Hello,

Our planetary robotics laboratory needs a small tethered, tracked rover with an instrument cabin that it can raise, lower and tilt. We'll use it in an indoor test bed of fine basalt dust and loose rock, at 10 to 30 °C, to practise placing instruments on rocks. We expect to order two a year.

The cabin carries up to 0.8 kg of instruments. The largest is a 40 mm cube, held with M3 screws, and looks out of one end. The other end holds our sensors: a camera board (25 x 24 mm, holes 21 x 12.5), a range-finder board (17.8 x 12.7) and a spectrometer board (22 x 29). Their computer is 65 x 30 mm, with holes at 58 x 23.

The rover must bring either end of the cabin to a rock on the floor 90 mm ahead of its tracks, and the sensors, looking level, to 80 mm above the floor. We press the sensor end on rocks, so it must bear 37 N at its middle.

Power and data come from our lander mock-up over two thin wires: 28 V, and no more than 6.3 W at the supply. The rover has to work 45 m away without dragging its tether over the rocks. It should drive at 4 m/h or more, turn on the spot, and get down our 20° ramp onto the floor without its tail touching.

With instruments it may weigh 3.5 kg. Parked, and leaving trailing cables aside, it must fit a case 370 mm long, 200 wide and 160 high. Dust must stay out of the drives, and we want to change a worn track ourselves with hand tools.

Your precision machining workshop would build it. We understand that two a year can't pay for moulds or press tools, and that one fitter will assemble each rover.

Kind regards

## Design

## What the rock, the ramp and the dust ask

At the 3.5 kg limit the rover weighs 34 N. The worst track load is one track hauling all of that straight up a rock: 34 N x 24.3 mm of belt radius = 0.83 N m. Dusty edge seals may add 0.17, so a track needs 1.0 N m. Speed is no burden: 4 m/h is 1.1 mm/s.

The cabin hangs on 65 mm arms. With the arms level and the instruments outermost, the shoulder holds 0.8 kg at 107 mm, about 0.5 kg of cabin at 65 and the arms: 0.84 + 0.32 + 0.05 = 1.2 N m. A 37 N push on the upright arms asks 37 x 0.065 = 2.4 N m, and this sizes the shoulder.

## Keeping the nose from tipping the rover

The cabin lies between two closed track units, 127 mm apart, and a bridge for tether and electronics joins them at the rear. With the cabin stretched forward, its moment about the front axle is about 123 kg mm. The tracks alone give 1.2 kg x 76 = 91, so the rover would fall on its nose. A 0.55 kg bridge halfway along brings that to 133, which is too close, and it blocks the cabin's swing. Centred about 200 mm behind the axle, it gives 201.

Two arms carry the cabin. A single arm would need drive and harness in one hub, but the reducer and its input shaft fill the middle of the drive behind the driven hub. So both drives act on the left arm, and the right arm carries the harness through hollow pivots.

## A motor that won't fit lengthwise

The room between a track's walls is 33 mm. A size 8 strain wave set takes 22 mm along the axle, and a 10 mm stepper with gearhead takes 28.7, together 51. The motor therefore lies across the axle and drives the reducer through a 15-tooth pinion and a 30-tooth crown gear. The pinion has its own bearing beside its teeth, which spares the gearhead's shaft.

All four drives share this module. The stepper gives 1.2 mN m running and 1.5 at stall, and I allow 30% efficiency.

- Tracks and cabin pitch: 16 x 2 x 100 = 3,200:1, which gives 1.1 N m running and 1.4 peak. The tracks need 1.0; the pitch joint holds 0.8 kg x 9.81 x 42 mm = 0.33.
- Shoulder: 36 x 2 x 100 = 7,200:1, which gives 2.6 N m, of which the reducer carries 2.4 continuously. Peak is 3.2.

If the shoulder gears run in to 44% efficiency, it stalls at 4.75 N m, just inside the reducer's repeated peak of 4.8; at 45% it would exceed it, so the motor current must be set by measured torque. The drive arm's 20 x 3.5 mm shank then sees 4,750 / 233 mm³ = 20 MPa. Preloaded crossed roller bearings, 15 x 26 x 5, carry the driven and hollow hubs. There are no brakes; that motor detent and gear friction hold the joints isn't shown. The stretched cabin puts up to 1.2 N m / 7,200 = 0.17 mN m on the shoulder's motor; if that turns it, a brake is needed.

## A belt that shuts the dust out

A chain of links has a pin joint at every pitch for dust to enter. I use a welded 0.12 mm foil of hard 301 stainless, 38.4 mm wide, with 18 screwed-on cleats. It closes the track's rim, and slit bronze springs press PTFE sheets on its edges. Bending round the wheels costs about 530 MPa; twice the thickness would double that.

Friction drives the foil. Two springs of 29 N/mm, compressed 4.2 mm, put about 120 N in each strand. Three quarters of the tension lies on the driven wheel, the rest on the support wheel beside it. At a friction of 0.25 the driven wheel passes 180 x 1.19 / 3.19 = 67 N, or 1.6 N m, against 1.4 peak. The margin is thin if dust gets in: under 0.21 the belt slips at peak, so friction must be measured with dust.

The springs are necessary. Over 20 K the aluminium frame outgrows the foil by 0.02 mm. With a fixed axle and a strand stiffness of 5,800 N/mm, that shifts the tension by about 120 N, which is all of it. With springs it moves by less than 1%. The rear drive sits on a slide, and a cam, turned by screwdriver through a hole in the outer wall, sets the springs.

## Getting wires through joints that swing 220° and 290°

A harness run straight through a hub would twist in a short length. Slip rings would add contacts to the 5 V supply and the bus. Instead, each hollow hub has a coil of slack behind it, so the joint bends the cable. The shoulder has a five-turn helix and 220° changes it by 0.6 turn; the cabin has a flat spiral of 3.25 turns and 290° changes it by 0.8. Printed arbors keep the flexed turns at 3.5 cable diameters' radius or more.

## Fifty metres of wire, paid out

A drum at the lander would drag the wire over the rocks, so the rover carries two spools of 50 m each. A capsule slip ring in each axle takes the current off. With both tracks running, motors, computer and boards use 4.2 W at 5 V. Converter losses and 26.5 ohm of wire and chokes raise that to 6.3 W at the supply. Data rides on the same two wires as a modulated carrier, at 9,600 baud. A 1 MB picture takes about 15 minutes, so the rate needed is still to be agreed. Four-wire cables link the bridge to a drive board in each track and, through the right arm, to one in the cabin.

## Making two a year

Nothing here may need a mould or a press tool. Frames, walls and arms are milled from 7075 plate, with pockets down to 1.2 mm floors and corner radii that a cutter leaves. Hubs, wheels and housings are turned, with related seats cut in one chucking where possible. Panels, edge seals and retainers are cut by laser. Arbors, arm covers and the sensor carrier are printed in PA12 and the sensor face in resin, because their shapes would need several set-ups. Motors, reducers, bearings, slip rings, angle sensors and sensor boards are bought.

## Building it, and changing a belt

The fitter builds the drive modules first, then each track from its inner wall outward. Cleats go on the foil at the bench, where a socket reaches the nuts. With the rear drive drawn 2.5 mm forward the belt has 5 mm of slack and needs 3.7 to pass over the wheels. The outer wall, seals and retainers follow, then the cam is turned. The cabin is built from its floor up and gets the right arm. The right track is screwed to that arm, and the two harness halves plug together in it. The left track follows with its own arm, then the tether's guide roller, and the panels join the tracks last. To change a worn belt, the cam is turned back and the outer wall comes off; the two tracks stay joined.

## Check against the brief

- **Case:** met. 329 mm long over the cable glands, 173 wide over the screw heads, 140 high.
- **Mass:** about 2.3 + 0.8 = 3.1 kg, an estimate to be weighed.
- **Instruments:** met for the 40 mm cube, if its M3 screws go down through it into the tray (otherwise the tray needs clearance holes); the bay is 46 x 57 x 51 mm. To reach 0.8 kg in that room they must average about 6 g/cm³, and larger detector heads don't fit. The cube looks out through a 38 mm window.
- **Sensor boards and computer:** met; each has its own seat and screws, the computer on posts at 58 x 23 mm.
- **No moulds or press tools:** met; the pieces take drilling jigs and simple forms.
- **Rock 90 mm ahead:** met. With the arms 15° above level the sensor end reaches 107 mm and the other end 102, and the level cabin clears the floor by 10 mm.
- **Sensors at 80 mm:** met; the face's middle rises to 91 mm. Turned end for end, the cabin can't stand level while the arms are between about 13° behind and 57° ahead of upright.
- **37 N push:** with the instruments' weight behind upright arms it asks 2.7 N m, above the continuous 2.4 but under the 3.2 peak. So 37 N is for short pushes and about 32 N can be held. The rover weighs only 30 N, so on open floor it slides or rears up before it presses that hard; it must be braced. Whether short pushes will do must be asked of the laboratory; otherwise the shoulder needs a stronger drive. The resin face is to be tested.
- **Speed:** met, 3°/s gives 4.6 m/h. Distance is counted in motor steps, so belt slip goes unseen.
- **Turning on the spot:** the tracks run independently; to be tested in dust.
- **45 m, 28 V, 6.3 W:** the distance is met, with 50 m of wire. The power isn't shown: the sum has no margin and takes the converter at about 85%. Measure that, and cut the motor current if it is less. No more than two motors may be powered at a time, and then nothing is left for lamps or powered instruments. The wire must be wound neatly to fit.
- **20° ramp:** met by calculation on hard ground, with 2 mm to spare. In dust the tracks sink, so try it there, and raise the tail if it touches. With its underside raked at 12.5° the tail would clear the circle of the cleat tips by 1.6 mm, but when the ramp falls between two cleats it would touch above about 19°. The rake is therefore 14.5°, which ends 4 mm higher. At the worst cleat position the ramp starts 5 mm ahead of the rear axle. The tail's edge is 109.5 mm behind that point, where the ramp is 109.5 x tan 20° = 39.9 mm high, and the edge is at 41.9. The cable glands, 125 mm behind it, are at 47.7 over 45.6. They sit 11 mm either side of the middle, clear of the wire eyelets. Under the bridge's front edge there are only 12 mm of ground clearance; if the bed's loose rocks are higher, that edge must rise.
- **Dust, and the life of belt, seals and cable coils:** to be tested. The belt's 530 MPa leaves out its holes and softened weld, whose fatigue must be worked out first. Dust can reach the pitch drive through the narrow gaps round the spectrometer and the camera's lens, and through the instruments' window when its blank is off; seals there aren't in the model yet and must be added.
- **Belt change with hand tools:** met by layout, but the outer wall and its seals must come off.

design.py (build123d, millimetres) builds the pieces and their assembly, and ends with product, the parts list, where each made piece names the folder of its shop programs. Its other words: bodies: what moves as one, the first standing still; joins: how the copies of a body hold; joints: a tree, each at 0 in the pose drawn; stops: copies that meet at the end of a range; loops: pins that close a linkage; couples: gears, screws, belts and cables; followers: pushed along until they touch; rolls: how it runs on the floor; springs: their two ends; cables: drawn only; order: each copy with the way it comes from, and how far; show: about six seconds of the product at work; along: threaded on before the wire is fixed; yearly: how many are made in a year; spec: the ratings, loads, sizes and flows of such a product; drives: what moves each axis; tools: tool points with their payload. Part 1 of 4:

FILE: design.py
"""Microrover, laboratory build: two sealed foil tracks, a tether bridge, and an instrument cabin on two arms."""

import math
from collections import defaultdict, namedtuple

from build123d import *


FIT = 0.03  # play of a pilot, taken off the shaft
SLIDE, SNUG = 0.01, 0.005  # play and interference of a journal in a small bearing
TIGHT, PRESS = 0.02, 0.08  # interference in metal and in plastics
LEAD = 0.3  # lead-in chamfer
PIN_D, PIN_SEAT, PIN_WAY = 3, 2.99, 3.02  # dowels and stop pins, their seat, where they are pressed in with retaining compound, and the hole that slides over them
PEG_D, PEG_WAY, PEG_L = 2, 2.02, 6  # small m6 dowels, tight in an H7 seat, and the hole that slides over them
SHEET = 1.5  # panels, retainers and wall floors
BOARD = 1.6

# ---- Belt. The nose points to -y; the front axle lies over the origin.
FOIL_T, FOIL_W, SEAL_PRESS = 0.12, 38.4, 0.2  # each edge of the foil pushes its seal back
WHEEL_R = 24.2
BELT_R = WHEEL_R + FOIL_T / 2
CLEATS = 18
CLEAT_PITCH = math.tau * BELT_R / 6
WHEELBASE = 6 * CLEAT_PITCH
CLEAT_FIRST = 18.4  # the first cleat on the top run, behind the front axle
CLEAT_L, CLEAT_BASE, CLEAT_TIP, CLEAT_H = 37.6, 4.6, 0.6, 6.3
CLEAT_SCREW, CLEAT_NOTCH, CLEAT_FLOOR = 9, 4.2, 2.5
AXLE_Z = WHEEL_R + FOIL_T + CLEAT_H

# ---- Track unit. Its pieces are drawn with x rearward from the front axle and z outward from the rover's middle plane.
TRACK_MID = 63.5
FOIL_IN, FOIL_OUT = TRACK_MID - FOIL_W / 2 + SEAL_PRESS, TRACK_MID + FOIL_W / 2 - SEAL_PRESS
ROOM_IN, ROOM_OUT = 47, 80  # the room between the two walls
RECESS_R, RETAINER_R, RIM_R, LIP_R, RAIL_R = 16.5, 20.9, 22, 23.5, 23.9
SEAL_R, SEAL_T, SPRING_R, SPRING_T = 26.2, 0.25, 25.3, 0.05
SEAL_BOSS_D, SEAL_BOSS_H = 3.4, SEAL_T + SPRING_T - TIGHT  # under each retainer screw, so that it clamps metal and not the PTFE
SLITS, SLIT_W, SLIT_ROOT = 17, 0.3, 21.3  # fingers of the seal spring, at each end
SCREW_ROW = 18.7
RIB_SCREWS, RIM_SCREWS, SPARE_HOLES = (26.5, 55.7), (38, WHEELBASE / 2), (13.5, 17.3)  # each way from the middle of the track
RIB_IN, RIB_OUT, RIB_FROM, RIB_TO, RIB_CLEAR, RIB_PEG = 16.3, 21.3, 23, 59.5, 24.6, 45
PAD_FACE, PAD_FROM, PAD_TO, PAD_HALF = 42, 96, 134, 14  # where the bridge bolts on
PAD_SCREWS, PAD_DOWELS = ((100.5, 9), (100.5, -9), (129.5, 0)), ((100.5, 0), (121, 0))
DOWEL_SLOT = (3.6, PIN_D + FIT)  # in the bridge, for the pad's rear dowel
CABLE_SLOT, CABLE_SLOT_SIZE = (118, -9.5), (16, 5)
STOP_AT, STOP_BOSS_D, STOP_BOSS_FACE = (25, -13.2), 6, 42.4  # shoulder stop, 4 degrees beyond the range's rear end
NOSE_BOSS_D, NOSE_BOSS_TOP = 34, 49.7
TRACK_BOARD_AT, TRACK_BOARD_Z, POST_D = 57.5, 51.5, 5
SERVICE_AT, SERVICE_D, SERVICE_PCD, VENTS = 119.5, 10, 14.6, (65, 91)
FILTER_D, FILTER_T = 8, 0.3  # keep dust out of the vents, from inside
CABLE_SEAL_SIZE, CABLE_SEAL_T, CABLE_SEAL_HOLE = (17, 6.7), 3, 2.2

# ---- Drive module. z runs from the output to the input, 0 at the circular spline's seat
SPLINE_D, SPLINE_W, SPLINE_PCD, SPLINE_PITCH_D = 30, 4, 25.5, 20.32  # strain wave cup set, size 8
CUP_END, CUP_BOSS_D, CUP_BOSS_T, CUP_BORE, CUP_PCD = -15, 12.5, 1.7, 5, 9
WAVE_HUB_D, WAVE_HUB_TOP, WAVE_SET_Z, INPUT_D = 8.3, 7.1, 5.55, 3
INPUT_FLAT, INPUT_FLAT_FROM, SHIM_T = 1.25, 4.3, 0.2  # a shim at each end, chosen to set the crown's mesh and the end play
STRAIN_WAVE_RATIO = 100
WHEEL_BEARING, SUPPORT_BEARING, PIVOT_BEARING = (30, 37, 4), (25, 32, 4), (15, 26, 5)  # bore, outside, width
INPUT_BEARING, PINION_BEARING = (2, 5, 1.5), (4, 7, 2.5)
NECK_TOP, SEAT_END, NECK_END, NECK_BORE, NECK_PITCH, NUT_D, SLEEVE_D = -1, -12.5, -14.6, 21.5, 0.5, 34, 32.2
SLEEVE_FROM, SLEEVE_TO = SEAT_END + WHEEL_BEARING[2], NECK_TOP - WHEEL_BEARING[2]
NECK_D, INPUT_SEAT, WHEEL_SEAT, SUPPORT_SEAT = WHEEL_BEARING[0], INPUT_BEARING[1], WHEEL_BEARING[1] - TIGHT, SUPPORT_BEARING[1] - TIGHT
PIVOT_JOURNAL, PIVOT_SEAT = PIVOT_BEARING[0] - TIGHT, PIVOT_BEARING[1]  # preloaded rollers take no interference: the inner ring is bonded, the outer one clamped
NECK_THREAD_TO = SEAT_END + 2 * NECK_PITCH  # it runs out under the bearing, so that the nut clamps
CASE_D, CASE_BOTTOM, CASE_DECK, CASE_TOP, CASE_ROOM_D, CASE_ROOM_TOP, CASE_RELIEF_D = 32, 2.2, 10.6, 15, 17, 13, 21
CASE_SCREW_SEAT, CASE_MOUNT_PCD, HOUSING_TOP = 7.5, 21, 1.8
TURRET_D, TURRET_SHOULDER, SUPPORT_Z = SUPPORT_BEARING[0] - SLIDE, 27, CASE_TOP - SHIM_T - SUPPORT_BEARING[2]
LUG_BOTTOM, LUG_END, LUG_HALF, MOUNT_T, MOUNT_SCREW, MOUNT_PEG = 4.1, 24.5, 13, 2.5, 7.2, 10.8
MOTOR_D, MOTOR_Z, MOTOR_FACE, MOTOR_SHAFT, MOTOR_SHAFT_L, MOTOR_FLAT = 10, 8.4, LUG_END + MOUNT_T, 2, 10, 0.75
MOTOR_THREAD, MOTOR_NOSE, STEPPER_L, GEARHEAD_L = 5.5, 2.4, 15.9, 12.8
MODULE, PINION_TEETH, CROWN_TEETH, PRESSURE_ANGLE, CROWN_FLANK, BACKLASH = 0.4, 15, 30, 25, 30, 0.1
PINION_FROM, PINION_SET_Z, PINION_BORE_TO, PINION_SEAT_TO, PINION_TEETH_FROM, PINION_TO = 3.5, 7, 10.5, 18.3, 19.5, 21.8  # from the gearhead's face
PINION_HUB, PINION_SHOULDER, PINION_SEAT_FROM = 3.95, 4.8, PINION_SEAT_TO - PINION_BEARING[2]
PINION_OUTSIDE = 6.7  # shortened tips clear the inner ends of the crown's gaps, and keep a land
CROWN_PITCH_Z = MOTOR_Z + MODULE * PINION_TEETH / 2
CROWN_IN, CROWN_OUT, CROWN_TIP, CROWN_GAP, CROWN_GAP_SLOPE = 5.7, 6.8, 0.27, 0.62, 0.1  # radii; tip and gap from the pitch plane
CROWN_WEB, CROWN_BACK, CROWN_HUB, CROWN_SET_Z = 12.1, 12.8, 6.4, 9
CLAMP_T, CLAMP_BORE, SPIGOT_L = 3, 3.5, 0.7
CLAMP_TOP = CUP_END + CUP_BOSS_T + CLAMP_T
CLIP_GROOVE, CLIP_T = 2.3, 0.6  # DIN 6799
NOSE_D, NOSE_END, PIVOT_TOP, NUT_T, NOTCH = 29, -22.6, -15.8, 2.5, (2.2, 0.8)
PIVOT_END = PIVOT_TOP - PIVOT_BEARING[2]
HUB_D, HUB_FACE, HUB_BACK, HUB_STEP, HUB_PCD, HUB_WELL_D, HUB_WELL = 22, -24.5, -21, 18.5, 18.5, 13.2, -22.3
RING_D, RING_BORE, RING_MOUTH, RING_FLANGE_T, RING_RUN_OUT = 27, 24.6, 23.8, 1.2, 1.2  # the threaded ring that clamps a pivot bearing
SEAL_LIP, SEAL_LIP_T, SEAL_BAND = 21.8, 0.5, 22.3  # pivot seal: bore at the lip's tip, the lip's wall, bore at its root
HUB_RELIEF, WIRE_BORE = -15.6, 6
SENSOR_D, SENSOR_BORE, SENSOR_T, SENSOR_SEAT = 19, 8, 4, 17
AXLE_D, AXLE_ROOM, AXLE_LID, AXLE_WINDOW, AXLE_WINDOW_Z, AXLE_PCD = 28, 18, 11.5, 6.1, 7, 6
FLANGE_D, FLANGE_Z, FLANGE_T, FLANGE_PCD, FLANGE_NECK = 38, -16, 2, 33.2, 23
WHEEL_END, WHEEL_TOP, WHEEL_WELL, WHEEL_LIP, WHEEL_PCD = -17.3, 3.8, 45, 35.2, 41
SUPPORT_FROM, SUPPORT_WEB, SUPPORT_TO, SUPPORT_HUB = 11, 13, 14.6, 35
DISC_BACK, DISC_RELIEF_D, GROOVE_W, GROOVE_R = -17.5, 36, 4, 22.1
GROOVE_LEAD = (0.4, 0.8)  # width and depth of the bevels that lead the cleat nuts into the groove
BELT_Z = ROOM_IN + CASE_TOP - TRACK_MID  # the belt's middle, as the rear drive sees it
GROOVE_Z = BELT_Z - CLEAT_SCREW

HARNESS_D, SENSOR_LEAD_D, SENSOR_LEAD_R, SENSOR_LEAD_BEND = 1.6, 1, 8.5, 3.2
WRAP_R, WRAP_Z, WRAP_GAP, WRAP_WALL = 6.6, -3, 2.2, 1  # the first turn's centre line; the room between floor and cheek
WRAP_FLOOR, WRAP_ROOF, WRAP_ROOM = WRAP_Z - WRAP_GAP / 2, WRAP_Z + WRAP_GAP / 2, FLANGE_D - 2 * WRAP_WALL
HELIX_TURNS, HELIX_BEND, SPIRAL_TURNS, SPIRAL_R = 5, 6, 3.25, (WRAP_ROOM - HARNESS_D) / 2  # a helix at the shoulder, a flat spiral in the cabin
HELIX_END, HELIX_TOP = -math.degrees(math.asin(HELIX_BEND / (WRAP_R + HELIX_BEND))), AXLE_WINDOW_Z - 0.2  # where it bends away to the axle's window
SPIRAL_START = 90 - 360 * SPIRAL_TURNS  # it ends at the top, heading forward
BOND, PRINT_LEAD, PRINT_TIP = 0.1, 0.5, 0.4  # play of a glued seat, its lead-in, and the radius of a thin tip
ARBOR_CORE, ARBOR_COLLAR, ARBOR_SPIGOT_L, ARBOR_CLEAR, ARBOR_SLOT, ARBOR_SLOT_R, ARBOR_RUN_OUT = 9.6, 14, 9, 0.7, 1.8, 3.8, 35
ARBOR_CLIMB = ((0, 90), (10, 62), (30, 44), (60, 33), (90, 29), (120, 29), (150, 29), (180, 29))  # degrees round the slot, and the harness's slope there
WRAP_SKIRT_T, WRAP_NOTCH, WRAP_FORK, WRAP_OUTLET = 1.3, 3, (7, 2), 11
BUSH_BORE, BUSH_SADDLE = 4, 8
TIE_BUNDLE, TIE_W, TIE_T, TIE_HEAD, TIE_TAIL, TIE_TURN = 4.5, 2.5, 1, (5, 4.7, 3.6), 5.6, 30  # cable tie 2.5 x 100, round the harness and a tail of that length
TIE_DROP = (TIE_BUNDLE - HARNESS_D) / 2  # from the harness's axis to the tail's

# Two springs of 29 N/mm, 4.2 compressed, hold 120 N in each strand; 20 K or 0.05 of bedding-in changes that by about 1%.
COIL_D, COIL_WIRE, COIL_TURNS, COIL_FREE, COIL_L, COIL_ROW, PILOT_D, PILOT_L = 7.5, 1.4, 6, 18.7, 14.5, 4.5, 4.4, 3
CAM_X, CAM_D, CAM_THROW, CAM_PIN, CAM_COLLAR, CAM_COLLAR_T, CAM_SLOT = WHEELBASE - SERVICE_AT, 12, 3.5, 4, 14, 1, (8, 1.2, 1.5)
SLIDE_TRAVEL, SLIDE_END, CHEEK_IN, CHEEK_R, ROOF_END, ROOF_Z = 2.5, 52.5, 14, 4.2, 41.5, BELT_Z - 4
SLIDE_HALF, SLIDE_OUT = RIB_IN - FIT, ROOM_IN + CASE_TOP - ROOM_OUT + 0.1
PUSHER_SIZE, PUSHER_T, PUSHER_LEG, PUSHER_GUIDE, DETENT = (27.9, 7.9), 3.5, 3, 12, (1.2, 0.4)
PUSHER_X = CAM_X + CAM_THROW + math.sqrt(CAM_PIN**2 - DETENT[0]**2) / 2  # the cam's pin lies on the edges of the detent
SEAT_HALF, SEAT_T, SEAT_LEG, SEAT_BAR, SEAT_R = 13.1, 2.5, 3.6, 9, 3.2
SEAT_X = PUSHER_X + PUSHER_T + COIL_L + SEAT_T
ABUTMENT_FACE, ABUTMENT_T, ABUTMENT_IN = WHEELBASE - SEAT_X, 3.5, 10.3  # on the frame's rear ribs
PUSHER_TRAVEL = COIL_FREE - COIL_L - 0.2
PUSHER_STOP = (WHEELBASE - PUSHER_X + PUSHER_TRAVEL + PEG_D / 2, 12)  # a pin in the frame keeps the springs seated while the cam, turned further, frees the slide

# ---- Arms, drawn with x from the shoulder to the cabin axis and z outward from the middle plane.
ARM_L, ARM_LEAN, ARM_HEAD, ARM_OUT = 65, 22, 30, 42
DRIVE_ARM_IN, DRIVE_ARM_W, HUB_SINK = 38.5, 20, 1.5
CABLE_ARM_IN, CABLE_ARM_W, COVER_T, SKIRT_T = 35.5, 18, 1, 1.2
CABLE_ARM_OUT = ARM_OUT - COVER_T
CHANNEL_W, CHANNEL_FLOOR = 7, 36.7
LINK_AT, LINK_SIZE = 42, (7, 5, 2.8)  # each half of the harness's connector, in the channel
COVER_FROM, COVER_SEAM, SKIRT_FROM, SKIRT_TO, COVER_SCREWS, COVER_SCREW_Z = 10, 27.6, 12.6, 52.6, (21, 36, 50), 38.3
ARM_LUG_END, ARM_LUG_W, ARM_LUG_SCREW = 84, 4.5, 82
SHOULDER_RANGE, PITCH_RANGE = (-68, 152), (-190, 100)

# ---- Cabin, drawn about its own axis.
CABIN_TILT = 0.9
CABIN_HALF, CABIN_TOP, CABIN_BOTTOM, CABIN_FRONT, CABIN_REAR = 33.5, 28.5, -37, -74.5, 70
WALL_T, WALL_RIM, PILLAR, FLOOR_T, REAR_T = 5, 5, 21, 4, 4.5
FACE_T, FACE_HALF, LEDGE_T, LEDGE_H = 3.5, 34, 1.5, 6
WALL_IN, WALL_TOP, WALL_BOTTOM = CABIN_HALF - WALL_T, CABIN_TOP - SHEET, CABIN_BOTTOM + SHEET
FACE_BACK, WALL_REAR, FLOOR_TOP = CABIN_FRONT + FACE_T, CABIN_REAR - SHEET, CABIN_BOTTOM + FLOOR_T
EDGE_SCREW = 31.5
FACE_ROWS, FACE_SILL, FACE_COLUMNS = (17.8, -4.5, -26.8), -35, (-23, 0, 23)
LID_ROWS, LID_FRONT, LID_REAR, LID_COLUMNS = (-59, -34, -1, 32, 57), -72, 67.7, (-22, 0, 22)
CAMERA_AT, CAMERA_PITCH, CAMERA_POST, LENS_D, LENS_CONE = (13.4, 4.4), (21, 12.5), 3, 7.4, 10.8
RANGER_AT, RANGER_ROW, RANGER_PITCH, RANGER_WINDOW = (-16.2, 10.5), 6.3, 12.7, (3, 5.5)
SPECTRO_AT, SPECTRO_SIZE, SPECTRO_BACK, SPECTRO_SCREWS = (-16.5, -5.4), (20.1, 12.5, 10.1), -60.4, ((-24, -23), (-9, -23))
LAMP_AT, LAMP_SIZE, LAMP_SCREWS = (12.3, -19), (32, 25), ((-13.2, -9.2), (13.2, -9.2))
LEDS, LED_WINDOW, LED_FUNNEL, FUNNEL_DEPTH = ((-7.6, 8.5), (7.6, 8.5), (0, -1.5)), 4.2, 8, 1.3
CARRIER_X, CARRIER_LID_ROWS, CARRIER_WALL_SCREWS = -25, (-50.4, -39.2, -17.4), ((-49.5, -3.7), (-49.5, -13.7))
TILT_SCREWS = ((3, 53), (20, 53))
CABIN_DRIVE_X = DRIVE_ARM_IN + HUB_SINK + HUB_FACE
BULKHEAD_FACE, BULKHEAD_T, BULKHEAD_WEB = CABIN_DRIVE_X - CASE_TOP, 8, 2
BULKHEAD_FROM, BULKHEAD_TO, BULKHEAD_X, BULKHEAD_ROWS, BULKHEAD_RIM = -48, 18, -4.5, (-23, 36), 5.5
BULKHEAD_FEET, BULKHEAD_WAY, BULKHEAD_RAIL_TO = (-40, 10), (-33, 14), 40  # only its top rail reaches over the instrument bay
COMPUTER_AT, COMPUTER_SIZE, COMPUTER_PITCH = (-15.5, -7.5), (65, 30), (58, 23)
CABIN_BOARD_AT, CABIN_BOARD_Z = (15, -29), -29
TRAY_FROM, TRAY_TO, TRAY_HALF, TRAY_T, TRAY_PITCH, TRAY_GRID = 19, 65, 27.5, 3, (47, 36), 15
TRAY_MIDDLE, PAYLOAD_SOCKET_Z = (TRAY_FROM + TRAY_TO) / 2, 16
WINDOW_Z, WINDOW_D, WINDOW_PCD, BLANK_D, BLANK_T = -5, 38, 43, 48, 2  # the payload looks out through the rear plate
CABIN_STOP = (-9, 22.2)  # meets the drive arm 6 degrees beyond each end of the range

# ---- Tether bridge, drawn where it stands.
SIDE_IN, SIDE_OUT, SIDE_POCKET, SIDE_RIM = 37, PAD_FACE, 40, 6.5
SIDE_FRONT, SIDE_REAR, SIDE_BOTTOM, SIDE_TOP = 143, 255, 14, 111
SIDE_EDGE = (SIDE_IN + SIDE_OUT) / 2
SIDE_LAND = (214.5, 56)  # the plate keeps its full thickness behind and above this corner
RAKE = 14.5  # the underside rises to the rear, so that the tail clears a 20 degree ramp, even one that falls between two cleats
FRONT_T, FRONT_TOP, FRONT_ROWS = 2, 70, (50, 66.5)
TOP_FLAT_ROWS, TOP_CAP_ROWS, REAR_ROWS, BOTTOM_ROWS = (156, 190), (223.3, 243.4), (50, 101), (26, 102)  # the last along the underside
SIDE_PORTS = ((209.1, 91.4, 7), (197.9, 99.4, 6))
SIDE_SPARES = ((209.1, 106.7), (209.1, 76.1), (194.9, 91.4))
SIDE_WINDOW, SIDE_WINDOW_SIZE, SIDE_RING, SIDE_RING_D = (177, 61.3), (10.5, 5.5), (188, 61), 13.6
SPOOL_AT, CAP_D, CAP_PCD = (225, 90), 17, 13.4
ROLLER_AT, ROLLER_FLANGE, ROLLER_PCD = (233.6, 68), 18.2, 14.2
SPOOL_BEARING, ROLLER_BEARING = (10, 15, 4), (4, 9, 4)
SPOOL_IN, SPOOL_OUT, SPOOL_D, SPOOL_CORE, SPOOL_CHEEK, SPOOL_WELL, SPOOL_PCD = 7, 34.7, 38, 25, 1.5, 18, 21.5
SPOOL_SEAT, SPOOL_BORE, STUB_END, WIRE_PACK_D, DRAG_D, WAVE_H = 10, 13, 7.5, 35.6, 20, 0.8
WAVE_WASHER, WAVE_T, CLIP_WASHER = (10.3, 15.5), 0.1, (10.05, 13, 0.5)  # the last keeps the circlip off the bearing's outer ring
SLIP_D, SLIP_L, SLIP_ROTOR = 6.5, 12, 3
ROLLER_D, ROLLER_CAP_D, ROLLER_CAP_BORE = 7, 11, 7
EYELET_X, EYELET_Z, EYELET_D, GLAND_X, GLAND_Z = 21, 64.2, 4, 11, 56  # the glands clear the ramp, and the wires hang past them
CONTROL_SIZE, CONTROL_Z, CONTROL_PITCH = (2 * SIDE_OUT, 40), 91, (2 * SIDE_EDGE, 32)
TETHER_SIZE, TETHER_Y, TETHER_PITCH, SPACER_H, TOP_GROMMET = (72, 38), 178, (66, 32), 3, (12, 152)
FILM_T, FILM_R, FILM_FRONT, FILM_BOTTOM, FILM_TOP = 0.2, 1.2, 139.2, 68.5, 113
FILM_EDGE = ((144, FILM_BOTTOM), (153.8, 86), (157.8, 110), (152, FILM_TOP))
FOAM_T, FOAM_R, FOAM_AT, FOAM_SLOPE, FOAM_FLAP = 4, 21, (180, 115), 34, 34
STRAP_T, STRAP_W = 0.2, 16

# ---- Boards: sizes, and where their plugs stand
DRIVE_SIZE, DRIVE_PITCH = (64, 28), (58, 14)
DRIVE_PLUGS = {"bus in": (21, -10), "bus out": (-21, -10), "motor A": (21, 10), "motor B": (-21, 10), "angle": (0, 10)}
CONTROL_PLUGS = {"power": (-12, 14), "left": (-27, -14), "right": (27, -14), "service": (0, -14)}
TETHER_PLUGS = {"right spool": (-31.5, 4), "left spool": (31.5, 4), "power": (12, -14.5), "bench": (-12, -14.5)}
LAMP_PLUG = (0, -8)

# ---- Holes. A hole starts at "at" on a face whose outward normal is "way".
PITCH = {1.6: 0.35, 2: 0.4, 3: 0.5, MOTOR_THREAD: 0.5}
CLEARANCE = {1.6: 1.8, 2: 2.2, 3: 3.2}
COARSE = 2  # ISO 273 coarse for M1.6, where a printed piece's screws lie far apart
CAP_HEAD = {1.6: (3, 1.5), 2: (3.8, 1.5), 3: (5.5, 2.5)}  # ISO 4762: head, key
FLAT_HEAD = {1.6: (3, 1.6), 2: (3.8, 1.9)}  # ISO 7046: head, cross recess
NUT = {1.6: (3.2, 1.3), 2: (4, 1.6), 12: (18, 6)}  # across flats, height
INSERT_L = {1.6: 3, 2: 3}
DRILL_POINT = 140
UP, DOWN, LEFT, RIGHT, REAR, FRONT = (0, 0, 1), (0, 0, -1), (1, 0, 0), (-1, 0, 0), (0, 1, 0), (0, -1, 0)
Drilled = namedtuple("Drilled", "at way d depth tap blind sink well reamed below", defaults=(0, False, 0, None, False, 0))


def plain(points, way, d, depth, reamed=False):
    return [Drilled(tuple(p), way, d, depth, reamed=reamed) for p in points]


def clear(points, way, size, depth, well=None):
    """Clearance holes; well: diameter and depth of a counterbore."""
    return [Drilled(tuple(p), way, CLEARANCE[size], depth, well=well) for p in points]


def sunk(points, way, size, depth, below=0):
    """Countersunk holes; below: how much deeper than flush the head lies."""
    return [Drilled(tuple(p), way, CLEARANCE[size], depth, sink=FLAT_HEAD[size][0] + 0.2 + 2 * below, below=below) for p in points]


def coarse(holes):
    return [hole._replace(d=COARSE) for hole in holes]


def tapped(points, way, size, depth):
    return [Drilled(tuple(p), way, size - PITCH[size], depth, tap=size) for p in points]


def blind(points, way, size, screwed):
    """Blind tapped holes for a screw that goes in so far: the thread runs 1.5 pitches further."""
    return [Drilled(tuple(p), way, size - PITCH[size], round(screwed + 1.5 * PITCH[size] + 0.06, 1), tap=size, blind=True) for p in points]


def peg_seats(points, way, proud):
    """Blind reamed holes for small dowels that stand out so far."""
    return [Drilled(tuple(p), way, PEG_D, PEG_L - proud + 0.5, blind=True, reamed=True, below=PEG_L - proud) for p in points]


def insert_seats(points, way, size, screwed):
    """Printed holes for glued brass inserts, clear of a screw that goes in so far."""
    return [Drilled(tuple(p), way, CLEARANCE[size], screwed + 0.8, well=(size + 1.1, INSERT_L[size] + 0.2)) for p in points]


def drilled_depth(hole):
    """How deep the drill's full diameter goes."""
    return hole.depth + (1.5 * PITCH.get(hole.tap, 0.35) + 0.05 if hole.blind else 0)


def ring_of(pcd, count, z, start=0):
    return [(pcd / 2 * math.cos(a), pcd / 2 * math.sin(a), z) for a in (math.radians(start + 360 * k / count) for k in range(count))]


def corners(pitch, at=(0, 0)):
    return [(at[0] + i * pitch[0] / 2, at[1] + j * pitch[1] / 2) for i in (-1, 1) for j in (-1, 1)]


def level(points, z):
    return [(p[0], p[1], z) for p in points]


def track_row(offsets):
    """Places on both straights of a track, each way from its middle."""
    return [(WHEELBASE / 2 + i * d, j * SCREW_ROW) for d in offsets for i in (-1, 1) for j in (-1, 1)]


# ---- Features that many pieces share.
def hole_shape(hole):
    r, core = (hole.tap or hole.d) / 2, hole.d / 2
    mouth = [(r, 0)]
    if hole.sink:
        mouth = [(hole.sink / 2, 0), (r, r - hole.sink / 2)]
    if hole.well:
        mouth = [(hole.well[0] / 2, 0), (hole.well[0] / 2, -hole.well[1]), (r, -hole.well[1])]
    floor = [(0, -hole.depth)]
    if hole.blind:
        deep = drilled_depth(hole)
        floor = [*[(core, -hole.depth)] * (core < r), (core, -deep), (0, -deep - core / math.tan(math.radians(DRILL_POINT / 2)))]
    with BuildPart() as tool:
        turn([(0, 0), *mouth, (r, -hole.depth), *floor])
    return tool.part


def drill(holes):
    add([Plane(hole.at, z_dir=hole.way) * hole_shape(hole) for hole in holes], mode=Mode.SUBTRACT)


def turn(profile, mode=Mode.ADD):
    """Revolves a profile of (radius, z) about z."""
    with BuildSketch(Plane.XZ) as section:
        Polygon(*profile, align=None)
    revolve(section.sketch, Axis.Z, mode=mode)


def layer(sketch, start, end, mode=Mode.ADD, plane=Plane.XY):
    """Extrudes a sketch between two levels of a plane."""
    extrude(plane.offset(start) * sketch, end - start, dir=plane.z_dir, mode=mode)


def discs(points, d):
    with BuildSketch() as sketch:
        with Locations(*[p[:2] for p in points]):
            Circle(d / 2)
    return sketch.sketch


def disc(d):
    return discs([(0, 0)], d)


def patch(x0, x1, y0, y1, radius=0):
    with BuildSketch() as sketch:
        with Locations(((x0 + x1) / 2, (y0 + y1) / 2)):
            Rectangle(abs(x1 - x0), abs(y1 - y0))
        if radius:
            fillet(sketch.vertices(), radius)
    return sketch.sketch


def plaque(at, size, radius=0):
    return patch(at[0] - size[0] / 2, at[0] + size[0] / 2, at[1] - size[1] / 2, at[1] + size[1] / 2, radius)


def outline(points, radius=0):
    with BuildSketch() as sketch:
        Polygon(*points, align=None)
        if radius:
            fillet(sketch.vertices(), radius)
    return sketch.sketch


def slot(at, length, width):
    """A slot along x, of that length over all."""
    with BuildSketch() as sketch:
        with Locations(at[:2]):
            SlotOverall(length, width)
    return sketch.sketch


def stadium(radius, inside=0):
    with BuildSketch() as sketch:
        with Locations((WHEELBASE / 2, 0)):
            SlotCenterToCenter(WHEELBASE, 2 * radius)
            if inside:
                SlotCenterToCenter(WHEELBASE, 2 * inside, mode=Mode.SUBTRACT)
    return sketch.sketch


def tube(bore, outside, start, end, edge=0):
    """Profile of a ring with broken edges."""
    a, b = bore / 2, outside / 2
    if not edge:
        return [(a, start), (b, start), (b, end), (a, end)]
    return [(a + edge, start), (b - edge, start), (b, start + edge), (b, end - edge), (b - edge, end), (a + edge, end), (a, end - edge), (a, start + edge)]


def hexagon(across):
    with BuildSketch() as sketch:
        RegularPolygon(across / 2, 6, major_radius=False)
    return sketch.sketch


ALONG_X = Plane.YZ  # sketches in (y, z), levels along x
ALONG_Y = Plane.XZ  # sketches in (x, z), levels along -y

# ======== Track unit
RIB_POINTS = track_row(RIB_SCREWS)
RIM_POINTS = track_row(RIM_SCREWS) + [(-SCREW_ROW, 0), (WHEELBASE + SCREW_ROW, 0)]
SPARE_POINTS = track_row(SPARE_HOLES) + [(WHEELBASE / 2, j * SCREW_ROW) for j in (-1, 1)]
SEAL_POINTS = RIB_POINTS + RIM_POINTS
PEG_POINTS = [(WHEELBASE / 2 + i * RIB_PEG, i * SCREW_ROW) for i in (-1, 1)]
TRACK_POSTS = corners(DRIVE_PITCH, (TRACK_BOARD_AT, 0))
FRAME_FLOOR, WALL_FLOOR, INNER_BOSS, OUTER_BOSS = ROOM_IN - SHEET, ROOM_OUT + SHEET, FOIL_IN - SEAL_BOSS_H, FOIL_OUT + SEAL_BOSS_H


def belt_place(run):
    """A place on the belt, so far along it from the top of the front wheel: x across, y along, z outward, origin on the wheels' middle line."""
    run, half = run % (CLEATS * CLEAT_PITCH), math.pi * BELT_R
    if run < WHEELBASE:
        return Location((0, run, 0))
    if run < WHEELBASE + half:
        return Location((0, WHEELBASE, 0), (-math.degrees((run - WHEELBASE) / BELT_R), 0, 0))
    if run < 2 * WHEELBASE + half:
        return Location((0, 2 * WHEELBASE + half - run, 0), (180, 0, 0))
    return Location((0, 0, 0), (180 - math.degrees((run - 2 * WHEELBASE - half) / BELT_R), 0, 0))


CLEAT_RUNS = [CLEAT_FIRST + k * CLEAT_PITCH for k in range(CLEATS)]


def make_track_foil():
    """Hard strip: 530 MPa round the wheels. Three quarters of its 120 N a strand lie on the driven wheel, where friction carries 1.6 N m."""
    with BuildPart() as foil:
        layer(stadium(WHEEL_R + FOIL_T, WHEEL_R), -FOIL_W / 2, FOIL_W / 2, plane=ALONG_X)
        with Locations(*[belt_place(run) for run in CLEAT_RUNS]):
            with Locations((-CLEAT_SCREW, 0, BELT_R), (CLEAT_SCREW, 0, BELT_R)):
                Cylinder(CLEARANCE[1.6] / 2, 1, mode=Mode.SUBTRACT)
    return foil.part


CLEAT_SECTION = [(-CLEAT_BASE / 2, 0), (CLEAT_BASE / 2, 0), (CLEAT_TIP / 2, CLEAT_H), (-CLEAT_TIP / 2, CLEAT_H)]
CLEAT_HOLES = clear([(i * CLEAT_SCREW, 0, CLEAT_FLOOR) for i in (-1, 1)], UP, 1.6, CLEAT_FLOOR)


def make_cleat():
    with BuildPart() as cleat:
        layer(outline(CLEAT_SECTION), -CLEAT_L / 2, CLEAT_L / 2, plane=ALONG_X)
        for hole in CLEAT_HOLES:
            layer(plaque(hole.at, (CLEAT_NOTCH, CLEAT_BASE)), CLEAT_FLOOR, CLEAT_H, Mode.SUBTRACT)
        drill(CLEAT_HOLES)
    return cleat.part


RIB_PEG_SEATS = peg_seats(level(PEG_POINTS, ROOM_OUT), UP, 2.3)
FRAME_HOLES = [
    *tapped(level(RIM_POINTS[4:], INNER_BOSS), DOWN, 1.6, ROOM_IN - INNER_BOSS),
    *blind(level(RIB_POINTS + RIM_POINTS[:4], INNER_BOSS), DOWN, 1.6, 2.5),
    *blind(level(RIB_POINTS, ROOM_OUT), UP, 2, 3.8), *RIB_PEG_SEATS,
    *tapped(level(PAD_SCREWS, PAD_FACE), DOWN, 3, ROOM_IN - PAD_FACE),
    *tapped(level(TRACK_POSTS, FRAME_FLOOR), DOWN, 2, TRACK_BOARD_Z - FRAME_FLOOR),
    *plain(level(PAD_DOWELS, PAD_FACE), DOWN, PIN_SEAT, ROOM_IN - PAD_FACE, reamed=True),
    *plain(level([PUSHER_STOP], PAD_FACE), DOWN, PEG_D, ROOM_IN - PAD_FACE, reamed=True),
    *plain(level([STOP_AT], STOP_BOSS_FACE), DOWN, PIN_SEAT, ROOM_IN - STOP_BOSS_FACE, reamed=True),
]


def make_track_frame():
    """The inner wall with its four ribs; the rear two guide the drive's slide and take its springs' thrust. It serves both sides, turned over."""
    with BuildSketch() as recess:
        add(stadium(RECESS_R))
        add(patch(PAD_FROM, PAD_TO, -RIM_R, RIM_R), mode=Mode.SUBTRACT)
        add(patch(STOP_AT[0] - 4, STOP_AT[0] + 4, -RIM_R, STOP_AT[1] + 4), mode=Mode.SUBTRACT)
        fillet([v for v in recess.vertices() if 1 < v.X < WHEELBASE - 1], 2)
    with BuildSketch() as ribs:
        for j in (-1, 1):
            add(patch(WHEELBASE / 2 - RIB_TO, WHEELBASE / 2 - RIB_FROM, j * RIB_IN, j * RIB_OUT))
            add(patch(ABUTMENT_FACE, WHEELBASE / 2 + RIB_TO, j * RIB_IN, j * RIB_OUT))
            add(patch(ABUTMENT_FACE - ABUTMENT_T, ABUTMENT_FACE, j * ABUTMENT_IN, j * RIB_OUT))
        fillet([v for v in ribs.vertices() if math.dist((v.X, abs(v.Y)), (ABUTMENT_FACE, RIB_IN)) < 0.01], SEAT_R)
        add(discs([(0, 0), (WHEELBASE - SLIDE_TRAVEL + LEAD, 0)], 2 * RIB_CLEAR), mode=Mode.SUBTRACT)
    with BuildSketch() as posts:  # the rear two run into the abutments
        add(discs(TRACK_POSTS, POST_D))
        for x, y in TRACK_POSTS[2:]:
            add(patch(x, ABUTMENT_FACE, y - POST_D / 2, y + POST_D / 2))
            add(patch(ABUTMENT_FACE - ABUTMENT_T, ABUTMENT_FACE, y, math.copysign(RIB_OUT, y)))
        fillet([v for v in posts.vertices() if math.dist((v.X, abs(v.Y)), (ABUTMENT_FACE - ABUTMENT_T, y + POST_D / 2)) < 0.01], SEAT_R)
    with BuildPart() as frame:
        layer(stadium(RIM_R), FOIL_IN, FOIL_IN + SHEET)
        layer(stadium(LIP_R), FOIL_IN + SHEET, ROOM_IN)
        layer(recess.sketch, FOIL_IN, FRAME_FLOOR, Mode.SUBTRACT)
        layer(patch(PAD_FROM, PAD_TO, -PAD_HALF, PAD_HALF, 2), PAD_FACE, FOIL_IN)
        layer(discs([STOP_AT], STOP_BOSS_D), STOP_BOSS_FACE, FOIL_IN)
        layer(discs(SEAL_POINTS, SEAL_BOSS_D), INNER_BOSS, FOIL_IN)
        layer(ribs.sketch, ROOM_IN, ROOM_OUT)
        layer(posts.sketch, ROOM_IN, TRACK_BOARD_Z)
        layer(disc(NOSE_BOSS_D), ROOM_IN, NOSE_BOSS_TOP)
        layer(disc(NOSE_D), FOIL_IN, NOSE_BOSS_TOP, Mode.SUBTRACT)
        layer(slot(CABLE_SLOT, *CABLE_SLOT_SIZE), PAD_FACE, ROOM_IN, Mode.SUBTRACT)
        drill(FRAME_HOLES)
    return frame.part


def axle_screws(side):
    """The three screws on the front axle: into the shoulder's gear case on the left, into the idler axle on the right."""
    return sunk(ring_of(CASE_MOUNT_PCD, 3, WALL_FLOOR, 60) if side > 0 else ring_of(AXLE_PCD, 3, WALL_FLOOR, 30), UP, 2, SHEET)


def turret_pegs(z):
    """Two dowels in a gear case's turret carry the drive's torque."""
    return ring_of(CASE_MOUNT_PCD, 3, z)[1:]


def outer_wall_holes(side):
    return [
        *tapped(level(RIM_POINTS, OUTER_BOSS), UP, 1.6, OUTER_BOSS - ROOM_OUT),
        *clear(level(RIB_POINTS, OUTER_BOSS), UP, 2, OUTER_BOSS - ROOM_OUT),
        *plain(level(PEG_POINTS, FOIL_OUT), UP, PEG_WAY, FOIL_OUT - ROOM_OUT, reamed=True),
        *axle_screws(side), *plain(turret_pegs(WALL_FLOOR) if side > 0 else [], UP, PEG_WAY, SHEET, reamed=True),
        *tapped([(SERVICE_AT + x, y, z) for x, y, z in ring_of(SERVICE_PCD, 4, WALL_FLOOR)], UP, 1.6, SHEET),
        *clear([(x, 0, WALL_FLOOR) for x in VENTS], UP, 2, SHEET),
    ]


def outer_wall(side):
    with BuildPart() as wall:
        layer(stadium(LIP_R), ROOM_OUT, FOIL_OUT - SHEET)
        layer(stadium(RIM_R), FOIL_OUT - SHEET, FOIL_OUT)
        layer(stadium(RECESS_R), WALL_FLOOR, FOIL_OUT, Mode.SUBTRACT)
        layer(discs(SEAL_POINTS, SEAL_BOSS_D), FOIL_OUT, OUTER_BOSS)
        layer(discs([(SERVICE_AT, 0)], SERVICE_D), ROOM_OUT, WALL_FLOOR, Mode.SUBTRACT)
        drill(outer_wall_holes(side))
    return wall.part


def make_left_outer_wall():
    return outer_wall(1)


def make_right_outer_wall():
    return outer_wall(-1)


def make_belt_rail():  # lies on the wall's step between lip and seal, and bears the foil's edge under the rover's weight
    with BuildPart() as rail:
        layer(stadium(RAIL_R, RIM_R), 0, SHEET)
    return rail.part


def make_edge_seal():
    with BuildPart() as seal:
        layer(stadium(SEAL_R, RECESS_R), 0, SEAL_T)
        layer(discs(SEAL_POINTS, SEAL_BOSS_D + 0.2), 0, SEAL_T, Mode.SUBTRACT)
    return seal.part


def make_seal_spring():
    """Slit into fingers round the wheels. The foil's edge bends it and the seal outward by SEAL_PRESS, at 150 MPa and 0.03 N/mm.
    That is 27 N on a belt's two edges, which cost 0.07 N m clean and 0.17 N m in dust. Both are drawn unbent"""
    with BuildSketch() as blank:
        add(stadium(SPRING_R, RECESS_R))
        for x, start in ((0, 90), (WHEELBASE, -90)):
            with Locations((x, 0)):
                with PolarLocations(SLIT_ROOT, SLITS, start + 90 / SLITS, 180):
                    Rectangle(SEAL_R - SLIT_ROOT, SLIT_W, align=(Align.MIN, Align.CENTER), mode=Mode.SUBTRACT)
    with BuildPart() as spring:
        extrude(blank.sketch, SPRING_T)
        layer(discs(SEAL_POINTS, SEAL_BOSS_D + 0.2), 0, SPRING_T, Mode.SUBTRACT)
    return spring.part


def make_cable_seal():  # foam, squeezed into the frame's cable slot; it shuts out dust and grips the cable
    with BuildPart() as seal:
        layer(slot((0, 0), *CABLE_SEAL_SIZE), 0, CABLE_SEAL_T)
        layer(disc(CABLE_SEAL_HOLE), 0, CABLE_SEAL_T, Mode.SUBTRACT)
    return seal.part


RETAINER_SPARES = plain(level(SPARE_POINTS, SHEET), UP, 1.8, SHEET)
OUTER_RETAINER_HOLES = [*clear(level(RIB_POINTS, SHEET), UP, 2, SHEET), *clear(level(RIM_POINTS, SHEET), UP, 1.6, SHEET), *RETAINER_SPARES]
INNER_RETAINER_HOLES = [*sunk(level(SEAL_POINTS, SHEET), UP, 1.6, SHEET), *RETAINER_SPARES]


def retainer(holes):
    with BuildPart() as ring:
        layer(stadium(RETAINER_R, RECESS_R), 0, SHEET)
        drill(holes)
    return ring.part


def make_outer_retainer():
    return retainer(OUTER_RETAINER_HOLES)


def make_inner_retainer():
    return retainer(INNER_RETAINER_HOLES)


def motor_mount_holes(thickness):
    """The gearhead's thread, and the screws and dowels that hold its plate on the gear case; thickness: at the dowels."""
    return [
        *clear([(MOTOR_FACE, j * MOUNT_SCREW, MOTOR_Z) for j in (-1, 1)], LEFT, 2, MOUNT_T), *tapped([(LUG_END, 0, MOTOR_Z)], RIGHT, MOTOR_THREAD, MOUNT_T),
        *plain([(LUG_END, j * MOUNT_PEG, MOTOR_Z) for j in (-1, 1)], RIGHT, PEG_WAY, thickness, reamed=True)]


CAM_SEAT = Drilled((CAM_X, 0, SLIDE_OUT), DOWN, CAM_D, ROOF_Z - SLIDE_OUT, well=(CAM_COLLAR + 0.2, CAM_COLLAR_T + 0.05), reamed=True)
SLIDE_HOLES = [*motor_mount_holes(MOUNT_T + 1), CAM_SEAT]


def make_drive_slide():
    """Carries the rear drive, and slides between the ribs and both walls. Its roof holds the cam and shuts the service hole against dust"""
    with BuildPart() as slide:
        layer(patch(LUG_END, SLIDE_END, -SLIDE_HALF, SLIDE_HALF), SLIDE_OUT, CASE_TOP)
        layer(patch(MOTOR_FACE, SLIDE_END + 2 * CHEEK_R, -CHEEK_IN, CHEEK_IN, CHEEK_R), ROOF_Z, CASE_TOP, Mode.SUBTRACT)
        layer(patch(ROOF_END, SLIDE_END + 2 * CHEEK_R, -CHEEK_IN, CHEEK_IN, CHEEK_R), SLIDE_OUT, ROOF_Z, Mode.SUBTRACT)
        drill(SLIDE_HOLES)
    return slide.part


CAM_TOP, CAM_R, CAM_END = SLIDE_OUT + 0.05, (CAM_D - FIT) / 2, BELT_Z + PUSHER_SIZE[1] / 2
CAM_PROFILE = [(0, CAM_TOP), (CAM_COLLAR / 2, CAM_TOP), (CAM_COLLAR / 2, CAM_TOP + CAM_COLLAR_T), (CAM_R, CAM_TOP + CAM_COLLAR_T), (CAM_R, CAM_END), (0, CAM_END)]


def make_tension_cam():
    """Half a turn with a screwdriver, through the service hole of the closed track, takes the drive back to the belt and sets the springs"""
    with BuildPart() as cam:
        turn(CAM_PROFILE)
        layer(disc(CAM_D) - discs([(CAM_THROW, 0)], CAM_PIN), ROOF_Z, CAM_END, Mode.SUBTRACT)
        layer(slot((0, 0), *CAM_SLOT[:2]), CAM_TOP, CAM_TOP + CAM_SLOT[2], Mode.SUBTRACT)
    return cam.part


def spring_pilots(z):
    layer(discs([(i * COIL_ROW, 0) for i in (-1, 1)], PILOT_D), z, z + PILOT_L)

def make_spring_pusher():
    """Slides between the slide's cheeks, under its roof, with a leg on each side of the motor. The detent in its back keeps the cam at dead centre"""
    # Its long flanks keep it square while the cam's pin pushes off centre. Flanks, back and the cam's journal get MoS2 paste.
    half, top, foot = PUSHER_SIZE[0] / 2, PUSHER_SIZE[1] / 2, CASE_TOP - BELT_Z - FIT
    with BuildPart() as pusher:
        layer(patch(-half, half, -top, foot), 0, PUSHER_T)
        layer(patch(PUSHER_LEG - half, half - PUSHER_LEG, top, foot + 2 * SEAT_R, SEAT_R), 0, PUSHER_T, Mode.SUBTRACT)
        for i in (-1, 1):
            layer(patch(i * (half - PUSHER_LEG), i * half, -top, foot), PUSHER_T, PUSHER_GUIDE)
        spring_pilots(PUSHER_T)
        layer(plaque((0, 0), (DETENT[0], PUSHER_SIZE[1])), 0, DETENT[1], Mode.SUBTRACT)
    return pusher.part


def make_spring_seat():  # stands between the walls against the ribs' abutments; motor and cables pass between its legs
    half = (ROOM_OUT - ROOM_IN - FIT) / 2
    with BuildPart() as seat:
        layer(patch(-SEAT_HALF, SEAT_HALF, -half, half), 0, SEAT_T)
        for j in (-1, 1):
            layer(patch(SEAT_LEG - SEAT_HALF, SEAT_HALF - SEAT_LEG, j * SEAT_BAR / 2, j * (half + 2 * SEAT_R), SEAT_R), 0, SEAT_T, Mode.SUBTRACT)
        spring_pilots(SEAT_T)
    return seat.part


def make_tension_spring():  # drawn as a tube of its fitted length
    return make_ring(COIL_D - 2 * COIL_WIRE, COIL_D, 0, COIL_L)


GROOVE_FLANK = [(WHEEL_R, GROOVE_W / 2 + GROOVE_LEAD[0]), (WHEEL_R - GROOVE_LEAD[1], GROOVE_W / 2), (GROOVE_R, GROOVE_W / 2)]
WHEEL_PROFILE = [
    (WHEEL_SEAT / 2, CUP_END + LEAD), (WHEEL_SEAT / 2 + LEAD, CUP_END), (WHEEL_WELL / 2, CUP_END), (WHEEL_WELL / 2, WHEEL_END),
    (WHEEL_R - LEAD, WHEEL_END), (WHEEL_R, WHEEL_END + LEAD), *[(r, GROOVE_Z - half) for r, half in GROOVE_FLANK],
    *[(r, GROOVE_Z + half) for r, half in reversed(GROOVE_FLANK)], (WHEEL_R, WHEEL_TOP - LEAD), (WHEEL_R - LEAD, WHEEL_TOP),
    (WHEEL_WELL / 2, WHEEL_TOP), (WHEEL_WELL / 2, NECK_TOP), (WHEEL_SEAT / 2 + LEAD, NECK_TOP), (WHEEL_SEAT / 2, NECK_TOP - LEAD),
    (WHEEL_SEAT / 2, SLEEVE_TO), (WHEEL_LIP / 2, SLEEVE_TO), (WHEEL_LIP / 2, SLEEVE_FROM), (WHEEL_SEAT / 2, SLEEVE_FROM)]
WHEEL_HOLES = blind(ring_of(WHEEL_PCD, 3, CUP_END), DOWN, 1.6, 3.5)


def make_wheel():  # drives the foil by friction; the seals centre the belt, and the cleat nuts in the groove keep it from running off
    with BuildPart() as wheel:
        turn(WHEEL_PROFILE)
        drill(WHEEL_HOLES)
    return wheel.part


SUPPORT_PROFILE = [
    (SUPPORT_SEAT / 2, SUPPORT_FROM + LEAD), (SUPPORT_SEAT / 2 + LEAD, SUPPORT_FROM), (WHEEL_R - LEAD, SUPPORT_FROM), (WHEEL_R, SUPPORT_FROM + LEAD),
    (WHEEL_R, SUPPORT_TO - LEAD), (WHEEL_R - LEAD, SUPPORT_TO), (SUPPORT_SEAT / 2, SUPPORT_TO)]


def make_support_wheel():
    """Runs free beside each wheel and carries the foil's other edge. The pinion's shaft and the second row of cleat nuts pass between the two"""
    with BuildPart() as wheel:
        turn(SUPPORT_PROFILE)
        turn(tube(SUPPORT_HUB, WHEEL_WELL, SUPPORT_FROM, SUPPORT_WEB), Mode.SUBTRACT)
    return wheel.part


DISC_HOLES = [*sunk(ring_of(CUP_PCD, 6, DISC_BACK), DOWN, 2, CUP_END - DISC_BACK), *sunk(ring_of(WHEEL_PCD, 3, DISC_BACK), DOWN, 1.6, CUP_END - DISC_BACK)]


def make_wheel_disc():  # from the flexspline to the driven wheel
    with BuildPart() as part:
        layer(disc(WHEEL_WELL - FIT), DISC_BACK, CUP_END)
        layer(disc(DISC_RELIEF_D) - disc(CUP_BOSS_D), HUB_RELIEF, CUP_END, Mode.SUBTRACT)
        layer(disc(CUP_BORE - FIT), CUP_END, CUP_END + SPIGOT_L)
        drill(DISC_HOLES)
    return part.part


# ======== Drive module and pivots
NOSE_R, RING_THREAD_TO = (NOSE_D - FIT) / 2, PIVOT_END + LEAD
NOSE_MOUTH = [
    (PIVOT_SEAT / 2, PIVOT_TOP), (PIVOT_SEAT / 2, PIVOT_END + RING_RUN_OUT), ((RING_D - NECK_PITCH) / 2, PIVOT_END + RING_RUN_OUT), ((RING_D - NECK_PITCH) / 2, RING_THREAD_TO),
    (RING_D / 2, RING_THREAD_TO), (RING_D / 2, NOSE_END), (NOSE_R - LEAD, NOSE_END), (NOSE_R, NOSE_END + LEAD)]
NECK_PROFILE = [(NECK_D / 2 - LEAD, NECK_END), (NECK_D / 2, NECK_END + LEAD), (NECK_D / 2, NECK_TOP), (CASE_D / 2, NECK_TOP), (CASE_D / 2, HOUSING_TOP)]
SPLINE_SEAT = [(SPLINE_D / 2 + LEAD, HOUSING_TOP), (SPLINE_D / 2, HOUSING_TOP - LEAD), (SPLINE_D / 2, 0), (NECK_BORE / 2, 0)]
HOUSING_PROFILE = [(NECK_BORE / 2, NECK_END), *NECK_PROFILE, *SPLINE_SEAT]
JOINT_HOUSING_PROFILE = [*NOSE_MOUTH, (NOSE_R, NECK_END), *NECK_PROFILE, *SPLINE_SEAT, (NECK_BORE / 2, PIVOT_TOP + 0.4), (FLANGE_NECK / 2, PIVOT_TOP + 0.4), (FLANGE_NECK / 2, PIVOT_TOP)]
HOUSING_HOLES = blind(ring_of(SPLINE_PCD, 6, 0, 30), UP, 2, 4.5)


def make_drive_housing():
    with BuildPart() as housing:
        turn(HOUSING_PROFILE)
        drill(HOUSING_HOLES)
    return housing.part


def make_joint_housing():
    """For shoulder and pitch: one piece centres the circular spline and the output's bearing, and plugs into the wall."""
    with BuildPart() as housing:
        turn(JOINT_HOUSING_PROFILE)
        drill(HOUSING_HOLES)
    return housing.part


CASE_SCREW_HOLES = clear(ring_of(SPLINE_PCD, 6, CASE_TOP, 30), UP, 2, CASE_TOP - SPLINE_W, well=(4.2, CASE_TOP - CASE_SCREW_SEAT))
TURRET_PEG_SEATS = peg_seats(turret_pegs(CASE_TOP), UP, SHEET)
LUG_PEG_SEATS = peg_seats([(LUG_END, j * MOUNT_PEG, MOTOR_Z) for j in (-1, 1)], LEFT, MOUNT_T)
CASE_HOLES = [
    *CASE_SCREW_HOLES, *blind(ring_of(CASE_MOUNT_PCD, 3, CASE_TOP, 60), UP, 2, 4), *TURRET_PEG_SEATS,
    *plain([(0, 0, CASE_TOP)], UP, 4, CASE_TOP - CASE_ROOM_TOP),
    *blind([(LUG_END, j * MOUNT_SCREW, MOTOR_Z) for j in (-1, 1)], LEFT, 2, 3.5), *LUG_PEG_SEATS,
    *plain([(LUG_END, 0, MOTOR_Z)], LEFT, PINION_BEARING[1], LUG_END - CASE_ROOM_D / 2 + 1, reamed=True),
]


def make_gear_case():
    """Its lug reaches out between the wheel and the support wheel, which runs on its turret."""
    with BuildPart() as case:
        layer(disc(CASE_D), CASE_BOTTOM, CASE_DECK)
        layer(patch(0, LUG_END, -LUG_HALF, LUG_HALF), LUG_BOTTOM, CASE_DECK)
        layer(disc(TURRET_SHOULDER), CASE_DECK, SUPPORT_Z)
        layer(disc(TURRET_D), SUPPORT_Z, CASE_TOP)
        layer(disc(SPLINE_D), CASE_BOTTOM, SPLINE_W, Mode.SUBTRACT)
        layer(disc(CASE_RELIEF_D), SPLINE_W, SPLINE_W + 0.5, Mode.SUBTRACT)
        layer(disc(CASE_ROOM_D), SPLINE_W, CASE_ROOM_TOP, Mode.SUBTRACT)
        layer(disc(INPUT_SEAT), CASE_ROOM_TOP, CASE_ROOM_TOP + INPUT_BEARING[2], Mode.SUBTRACT)
        drill(CASE_HOLES)
    return case.part


MOTOR_PLATE_HOLES = motor_mount_holes(MOUNT_T)


def make_motor_plate():
    with BuildPart() as plate:
        layer(plaque((0, MOTOR_Z), (2 * LUG_HALF, 2 * (MOTOR_Z - LUG_BOTTOM)), 1), LUG_END, MOTOR_FACE, plane=ALONG_X)
        drill(MOTOR_PLATE_HOLES)
    return plate.part


JOURNAL_R, JOURNAL_L = (INPUT_BEARING[0] + SNUG) / 2, INPUT_BEARING[2]
INPUT_FROM, INPUT_TO = CLAMP_TOP + SHIM_T, CASE_ROOM_TOP - SHIM_T
INPUT_PROFILE = [
    (0, CLAMP_TOP - JOURNAL_L), (JOURNAL_R - 0.15, CLAMP_TOP - JOURNAL_L), (JOURNAL_R, CLAMP_TOP - JOURNAL_L + 0.15), (JOURNAL_R, INPUT_FROM), (INPUT_D / 2, INPUT_FROM),
    (INPUT_D / 2, -CLIP_T - 0.05), (CLIP_GROOVE / 2, -CLIP_T - 0.05), (CLIP_GROOVE / 2, 0), (INPUT_D / 2, 0), (INPUT_D / 2, INPUT_TO),
    (JOURNAL_R, INPUT_TO), (JOURNAL_R, CASE_ROOM_TOP + JOURNAL_L - 0.15), (JOURNAL_R - 0.15, CASE_ROOM_TOP + JOURNAL_L), (0, CASE_ROOM_TOP + JOURNAL_L)]


def make_input_shaft():
    """Two flats take the set screws of the wave generator and the crown."""
    with BuildPart() as shaft:
        turn(INPUT_PROFILE)
        for flat in (patch(INPUT_FLAT, INPUT_D, -INPUT_D, INPUT_D), patch(-INPUT_D, INPUT_D, -INPUT_D, -INPUT_FLAT)):
            layer(flat, INPUT_FLAT_FROM, INPUT_TO, Mode.SUBTRACT)
    return shaft.part


CROWN_TIP_Z = CROWN_PITCH_Z - CROWN_TIP
CROWN_PROFILE = [(INPUT_D / 2, WAVE_HUB_TOP), (CROWN_HUB / 2, WAVE_HUB_TOP), (CROWN_HUB / 2, CROWN_TIP_Z), (CROWN_OUT, CROWN_TIP_Z), (CROWN_OUT, CROWN_BACK), (INPUT_D / 2, CROWN_BACK)]
CROWN_HOLES = tapped([(CROWN_HUB / 2, 0, CROWN_SET_Z)], LEFT, 1.6, CROWN_HUB / 2 - 1)
CROWN_GAP_ENDS = [(r, CROWN_PITCH_Z + CROWN_GAP + CROWN_GAP_SLOPE * (r - MODULE * CROWN_TEETH / 2)) for r in (CROWN_IN - 0.2, CROWN_OUT + 0.6)]


def make_crown_gear():
    """Its teeth face down. The gaps are straight vees that deepen outward"""
    (r0, z0), (r1, z1) = CROWN_GAP_ENDS
    half = math.tan(math.radians(CROWN_FLANK))
    with BuildPart() as gap:
        extrude(ALONG_X.offset(r0) * outline([(0, z0), (-half, z0 - 1), (half, z0 - 1)]), math.hypot(r1 - r0, z1 - z0), dir=Vector(r1 - r0, 0, z1 - z0).normalized())
    with BuildPart() as crown:
        turn(CROWN_PROFILE)
        turn(tube(CROWN_HUB, 2 * CROWN_IN, CROWN_TIP_Z, CROWN_WEB), Mode.SUBTRACT)
        with PolarLocations(0, CROWN_TEETH):
            add(gap.part, mode=Mode.SUBTRACT)
        drill(CROWN_HOLES)
    return crown.part


PINION_R = MODULE * PINION_TEETH / 2
PINION_JOURNAL_R, PINION_DRILLED = (PINION_BEARING[0] + SNUG) / 2, PINION_BORE_TO + 0.3
PINION_TIP = PINION_DRILLED + MOTOR_SHAFT / 2 / math.tan(math.radians(DRILL_POINT / 2))
PINION_PROFILE = [
    (MOTOR_SHAFT / 2, PINION_FROM), (PINION_HUB / 2, PINION_FROM), (PINION_HUB / 2, PINION_SEAT_FROM - LEAD), (PINION_JOURNAL_R, PINION_SEAT_FROM), (PINION_JOURNAL_R, PINION_SEAT_TO),
    (PINION_SHOULDER / 2, PINION_SEAT_TO), (PINION_SHOULDER / 2, PINION_TEETH_FROM), (PINION_OUTSIDE / 2, PINION_TEETH_FROM), (PINION_OUTSIDE / 2, PINION_TO), (0, PINION_TO),
    (0, PINION_TIP), (MOTOR_SHAFT / 2, PINION_DRILLED)]
PINION_HOLES = tapped([(PINION_HUB / 2, 0, PINION_SET_Z)], LEFT, 1.6, PINION_HUB / 2 - 0.5)


def involute_gap():
    """One gap of the pinion, about +x."""
    angle = math.radians(PRESSURE_ANGLE)
    base, root = PINION_R * math.cos(angle), PINION_R - 1.25 * MODULE

    def flank(r):
        roll = math.acos(min(base / r, 1))
        half = (math.pi * MODULE / 2 + BACKLASH) / (2 * PINION_R) + (math.tan(roll) - roll) - (math.tan(angle) - angle)
        return r * math.cos(half), r * math.sin(half)

    side = [flank(root + k * 2.5 * MODULE / 4) for k in range(5)]
    other = [(x, -y) for x, y in side]
    with BuildSketch() as gap:
        with BuildLine():
            Spline(*side)
            Spline(*other)
            Line(side[0], other[0])
            Line(side[-1], other[-1])
        make_face()
    return gap.sketch
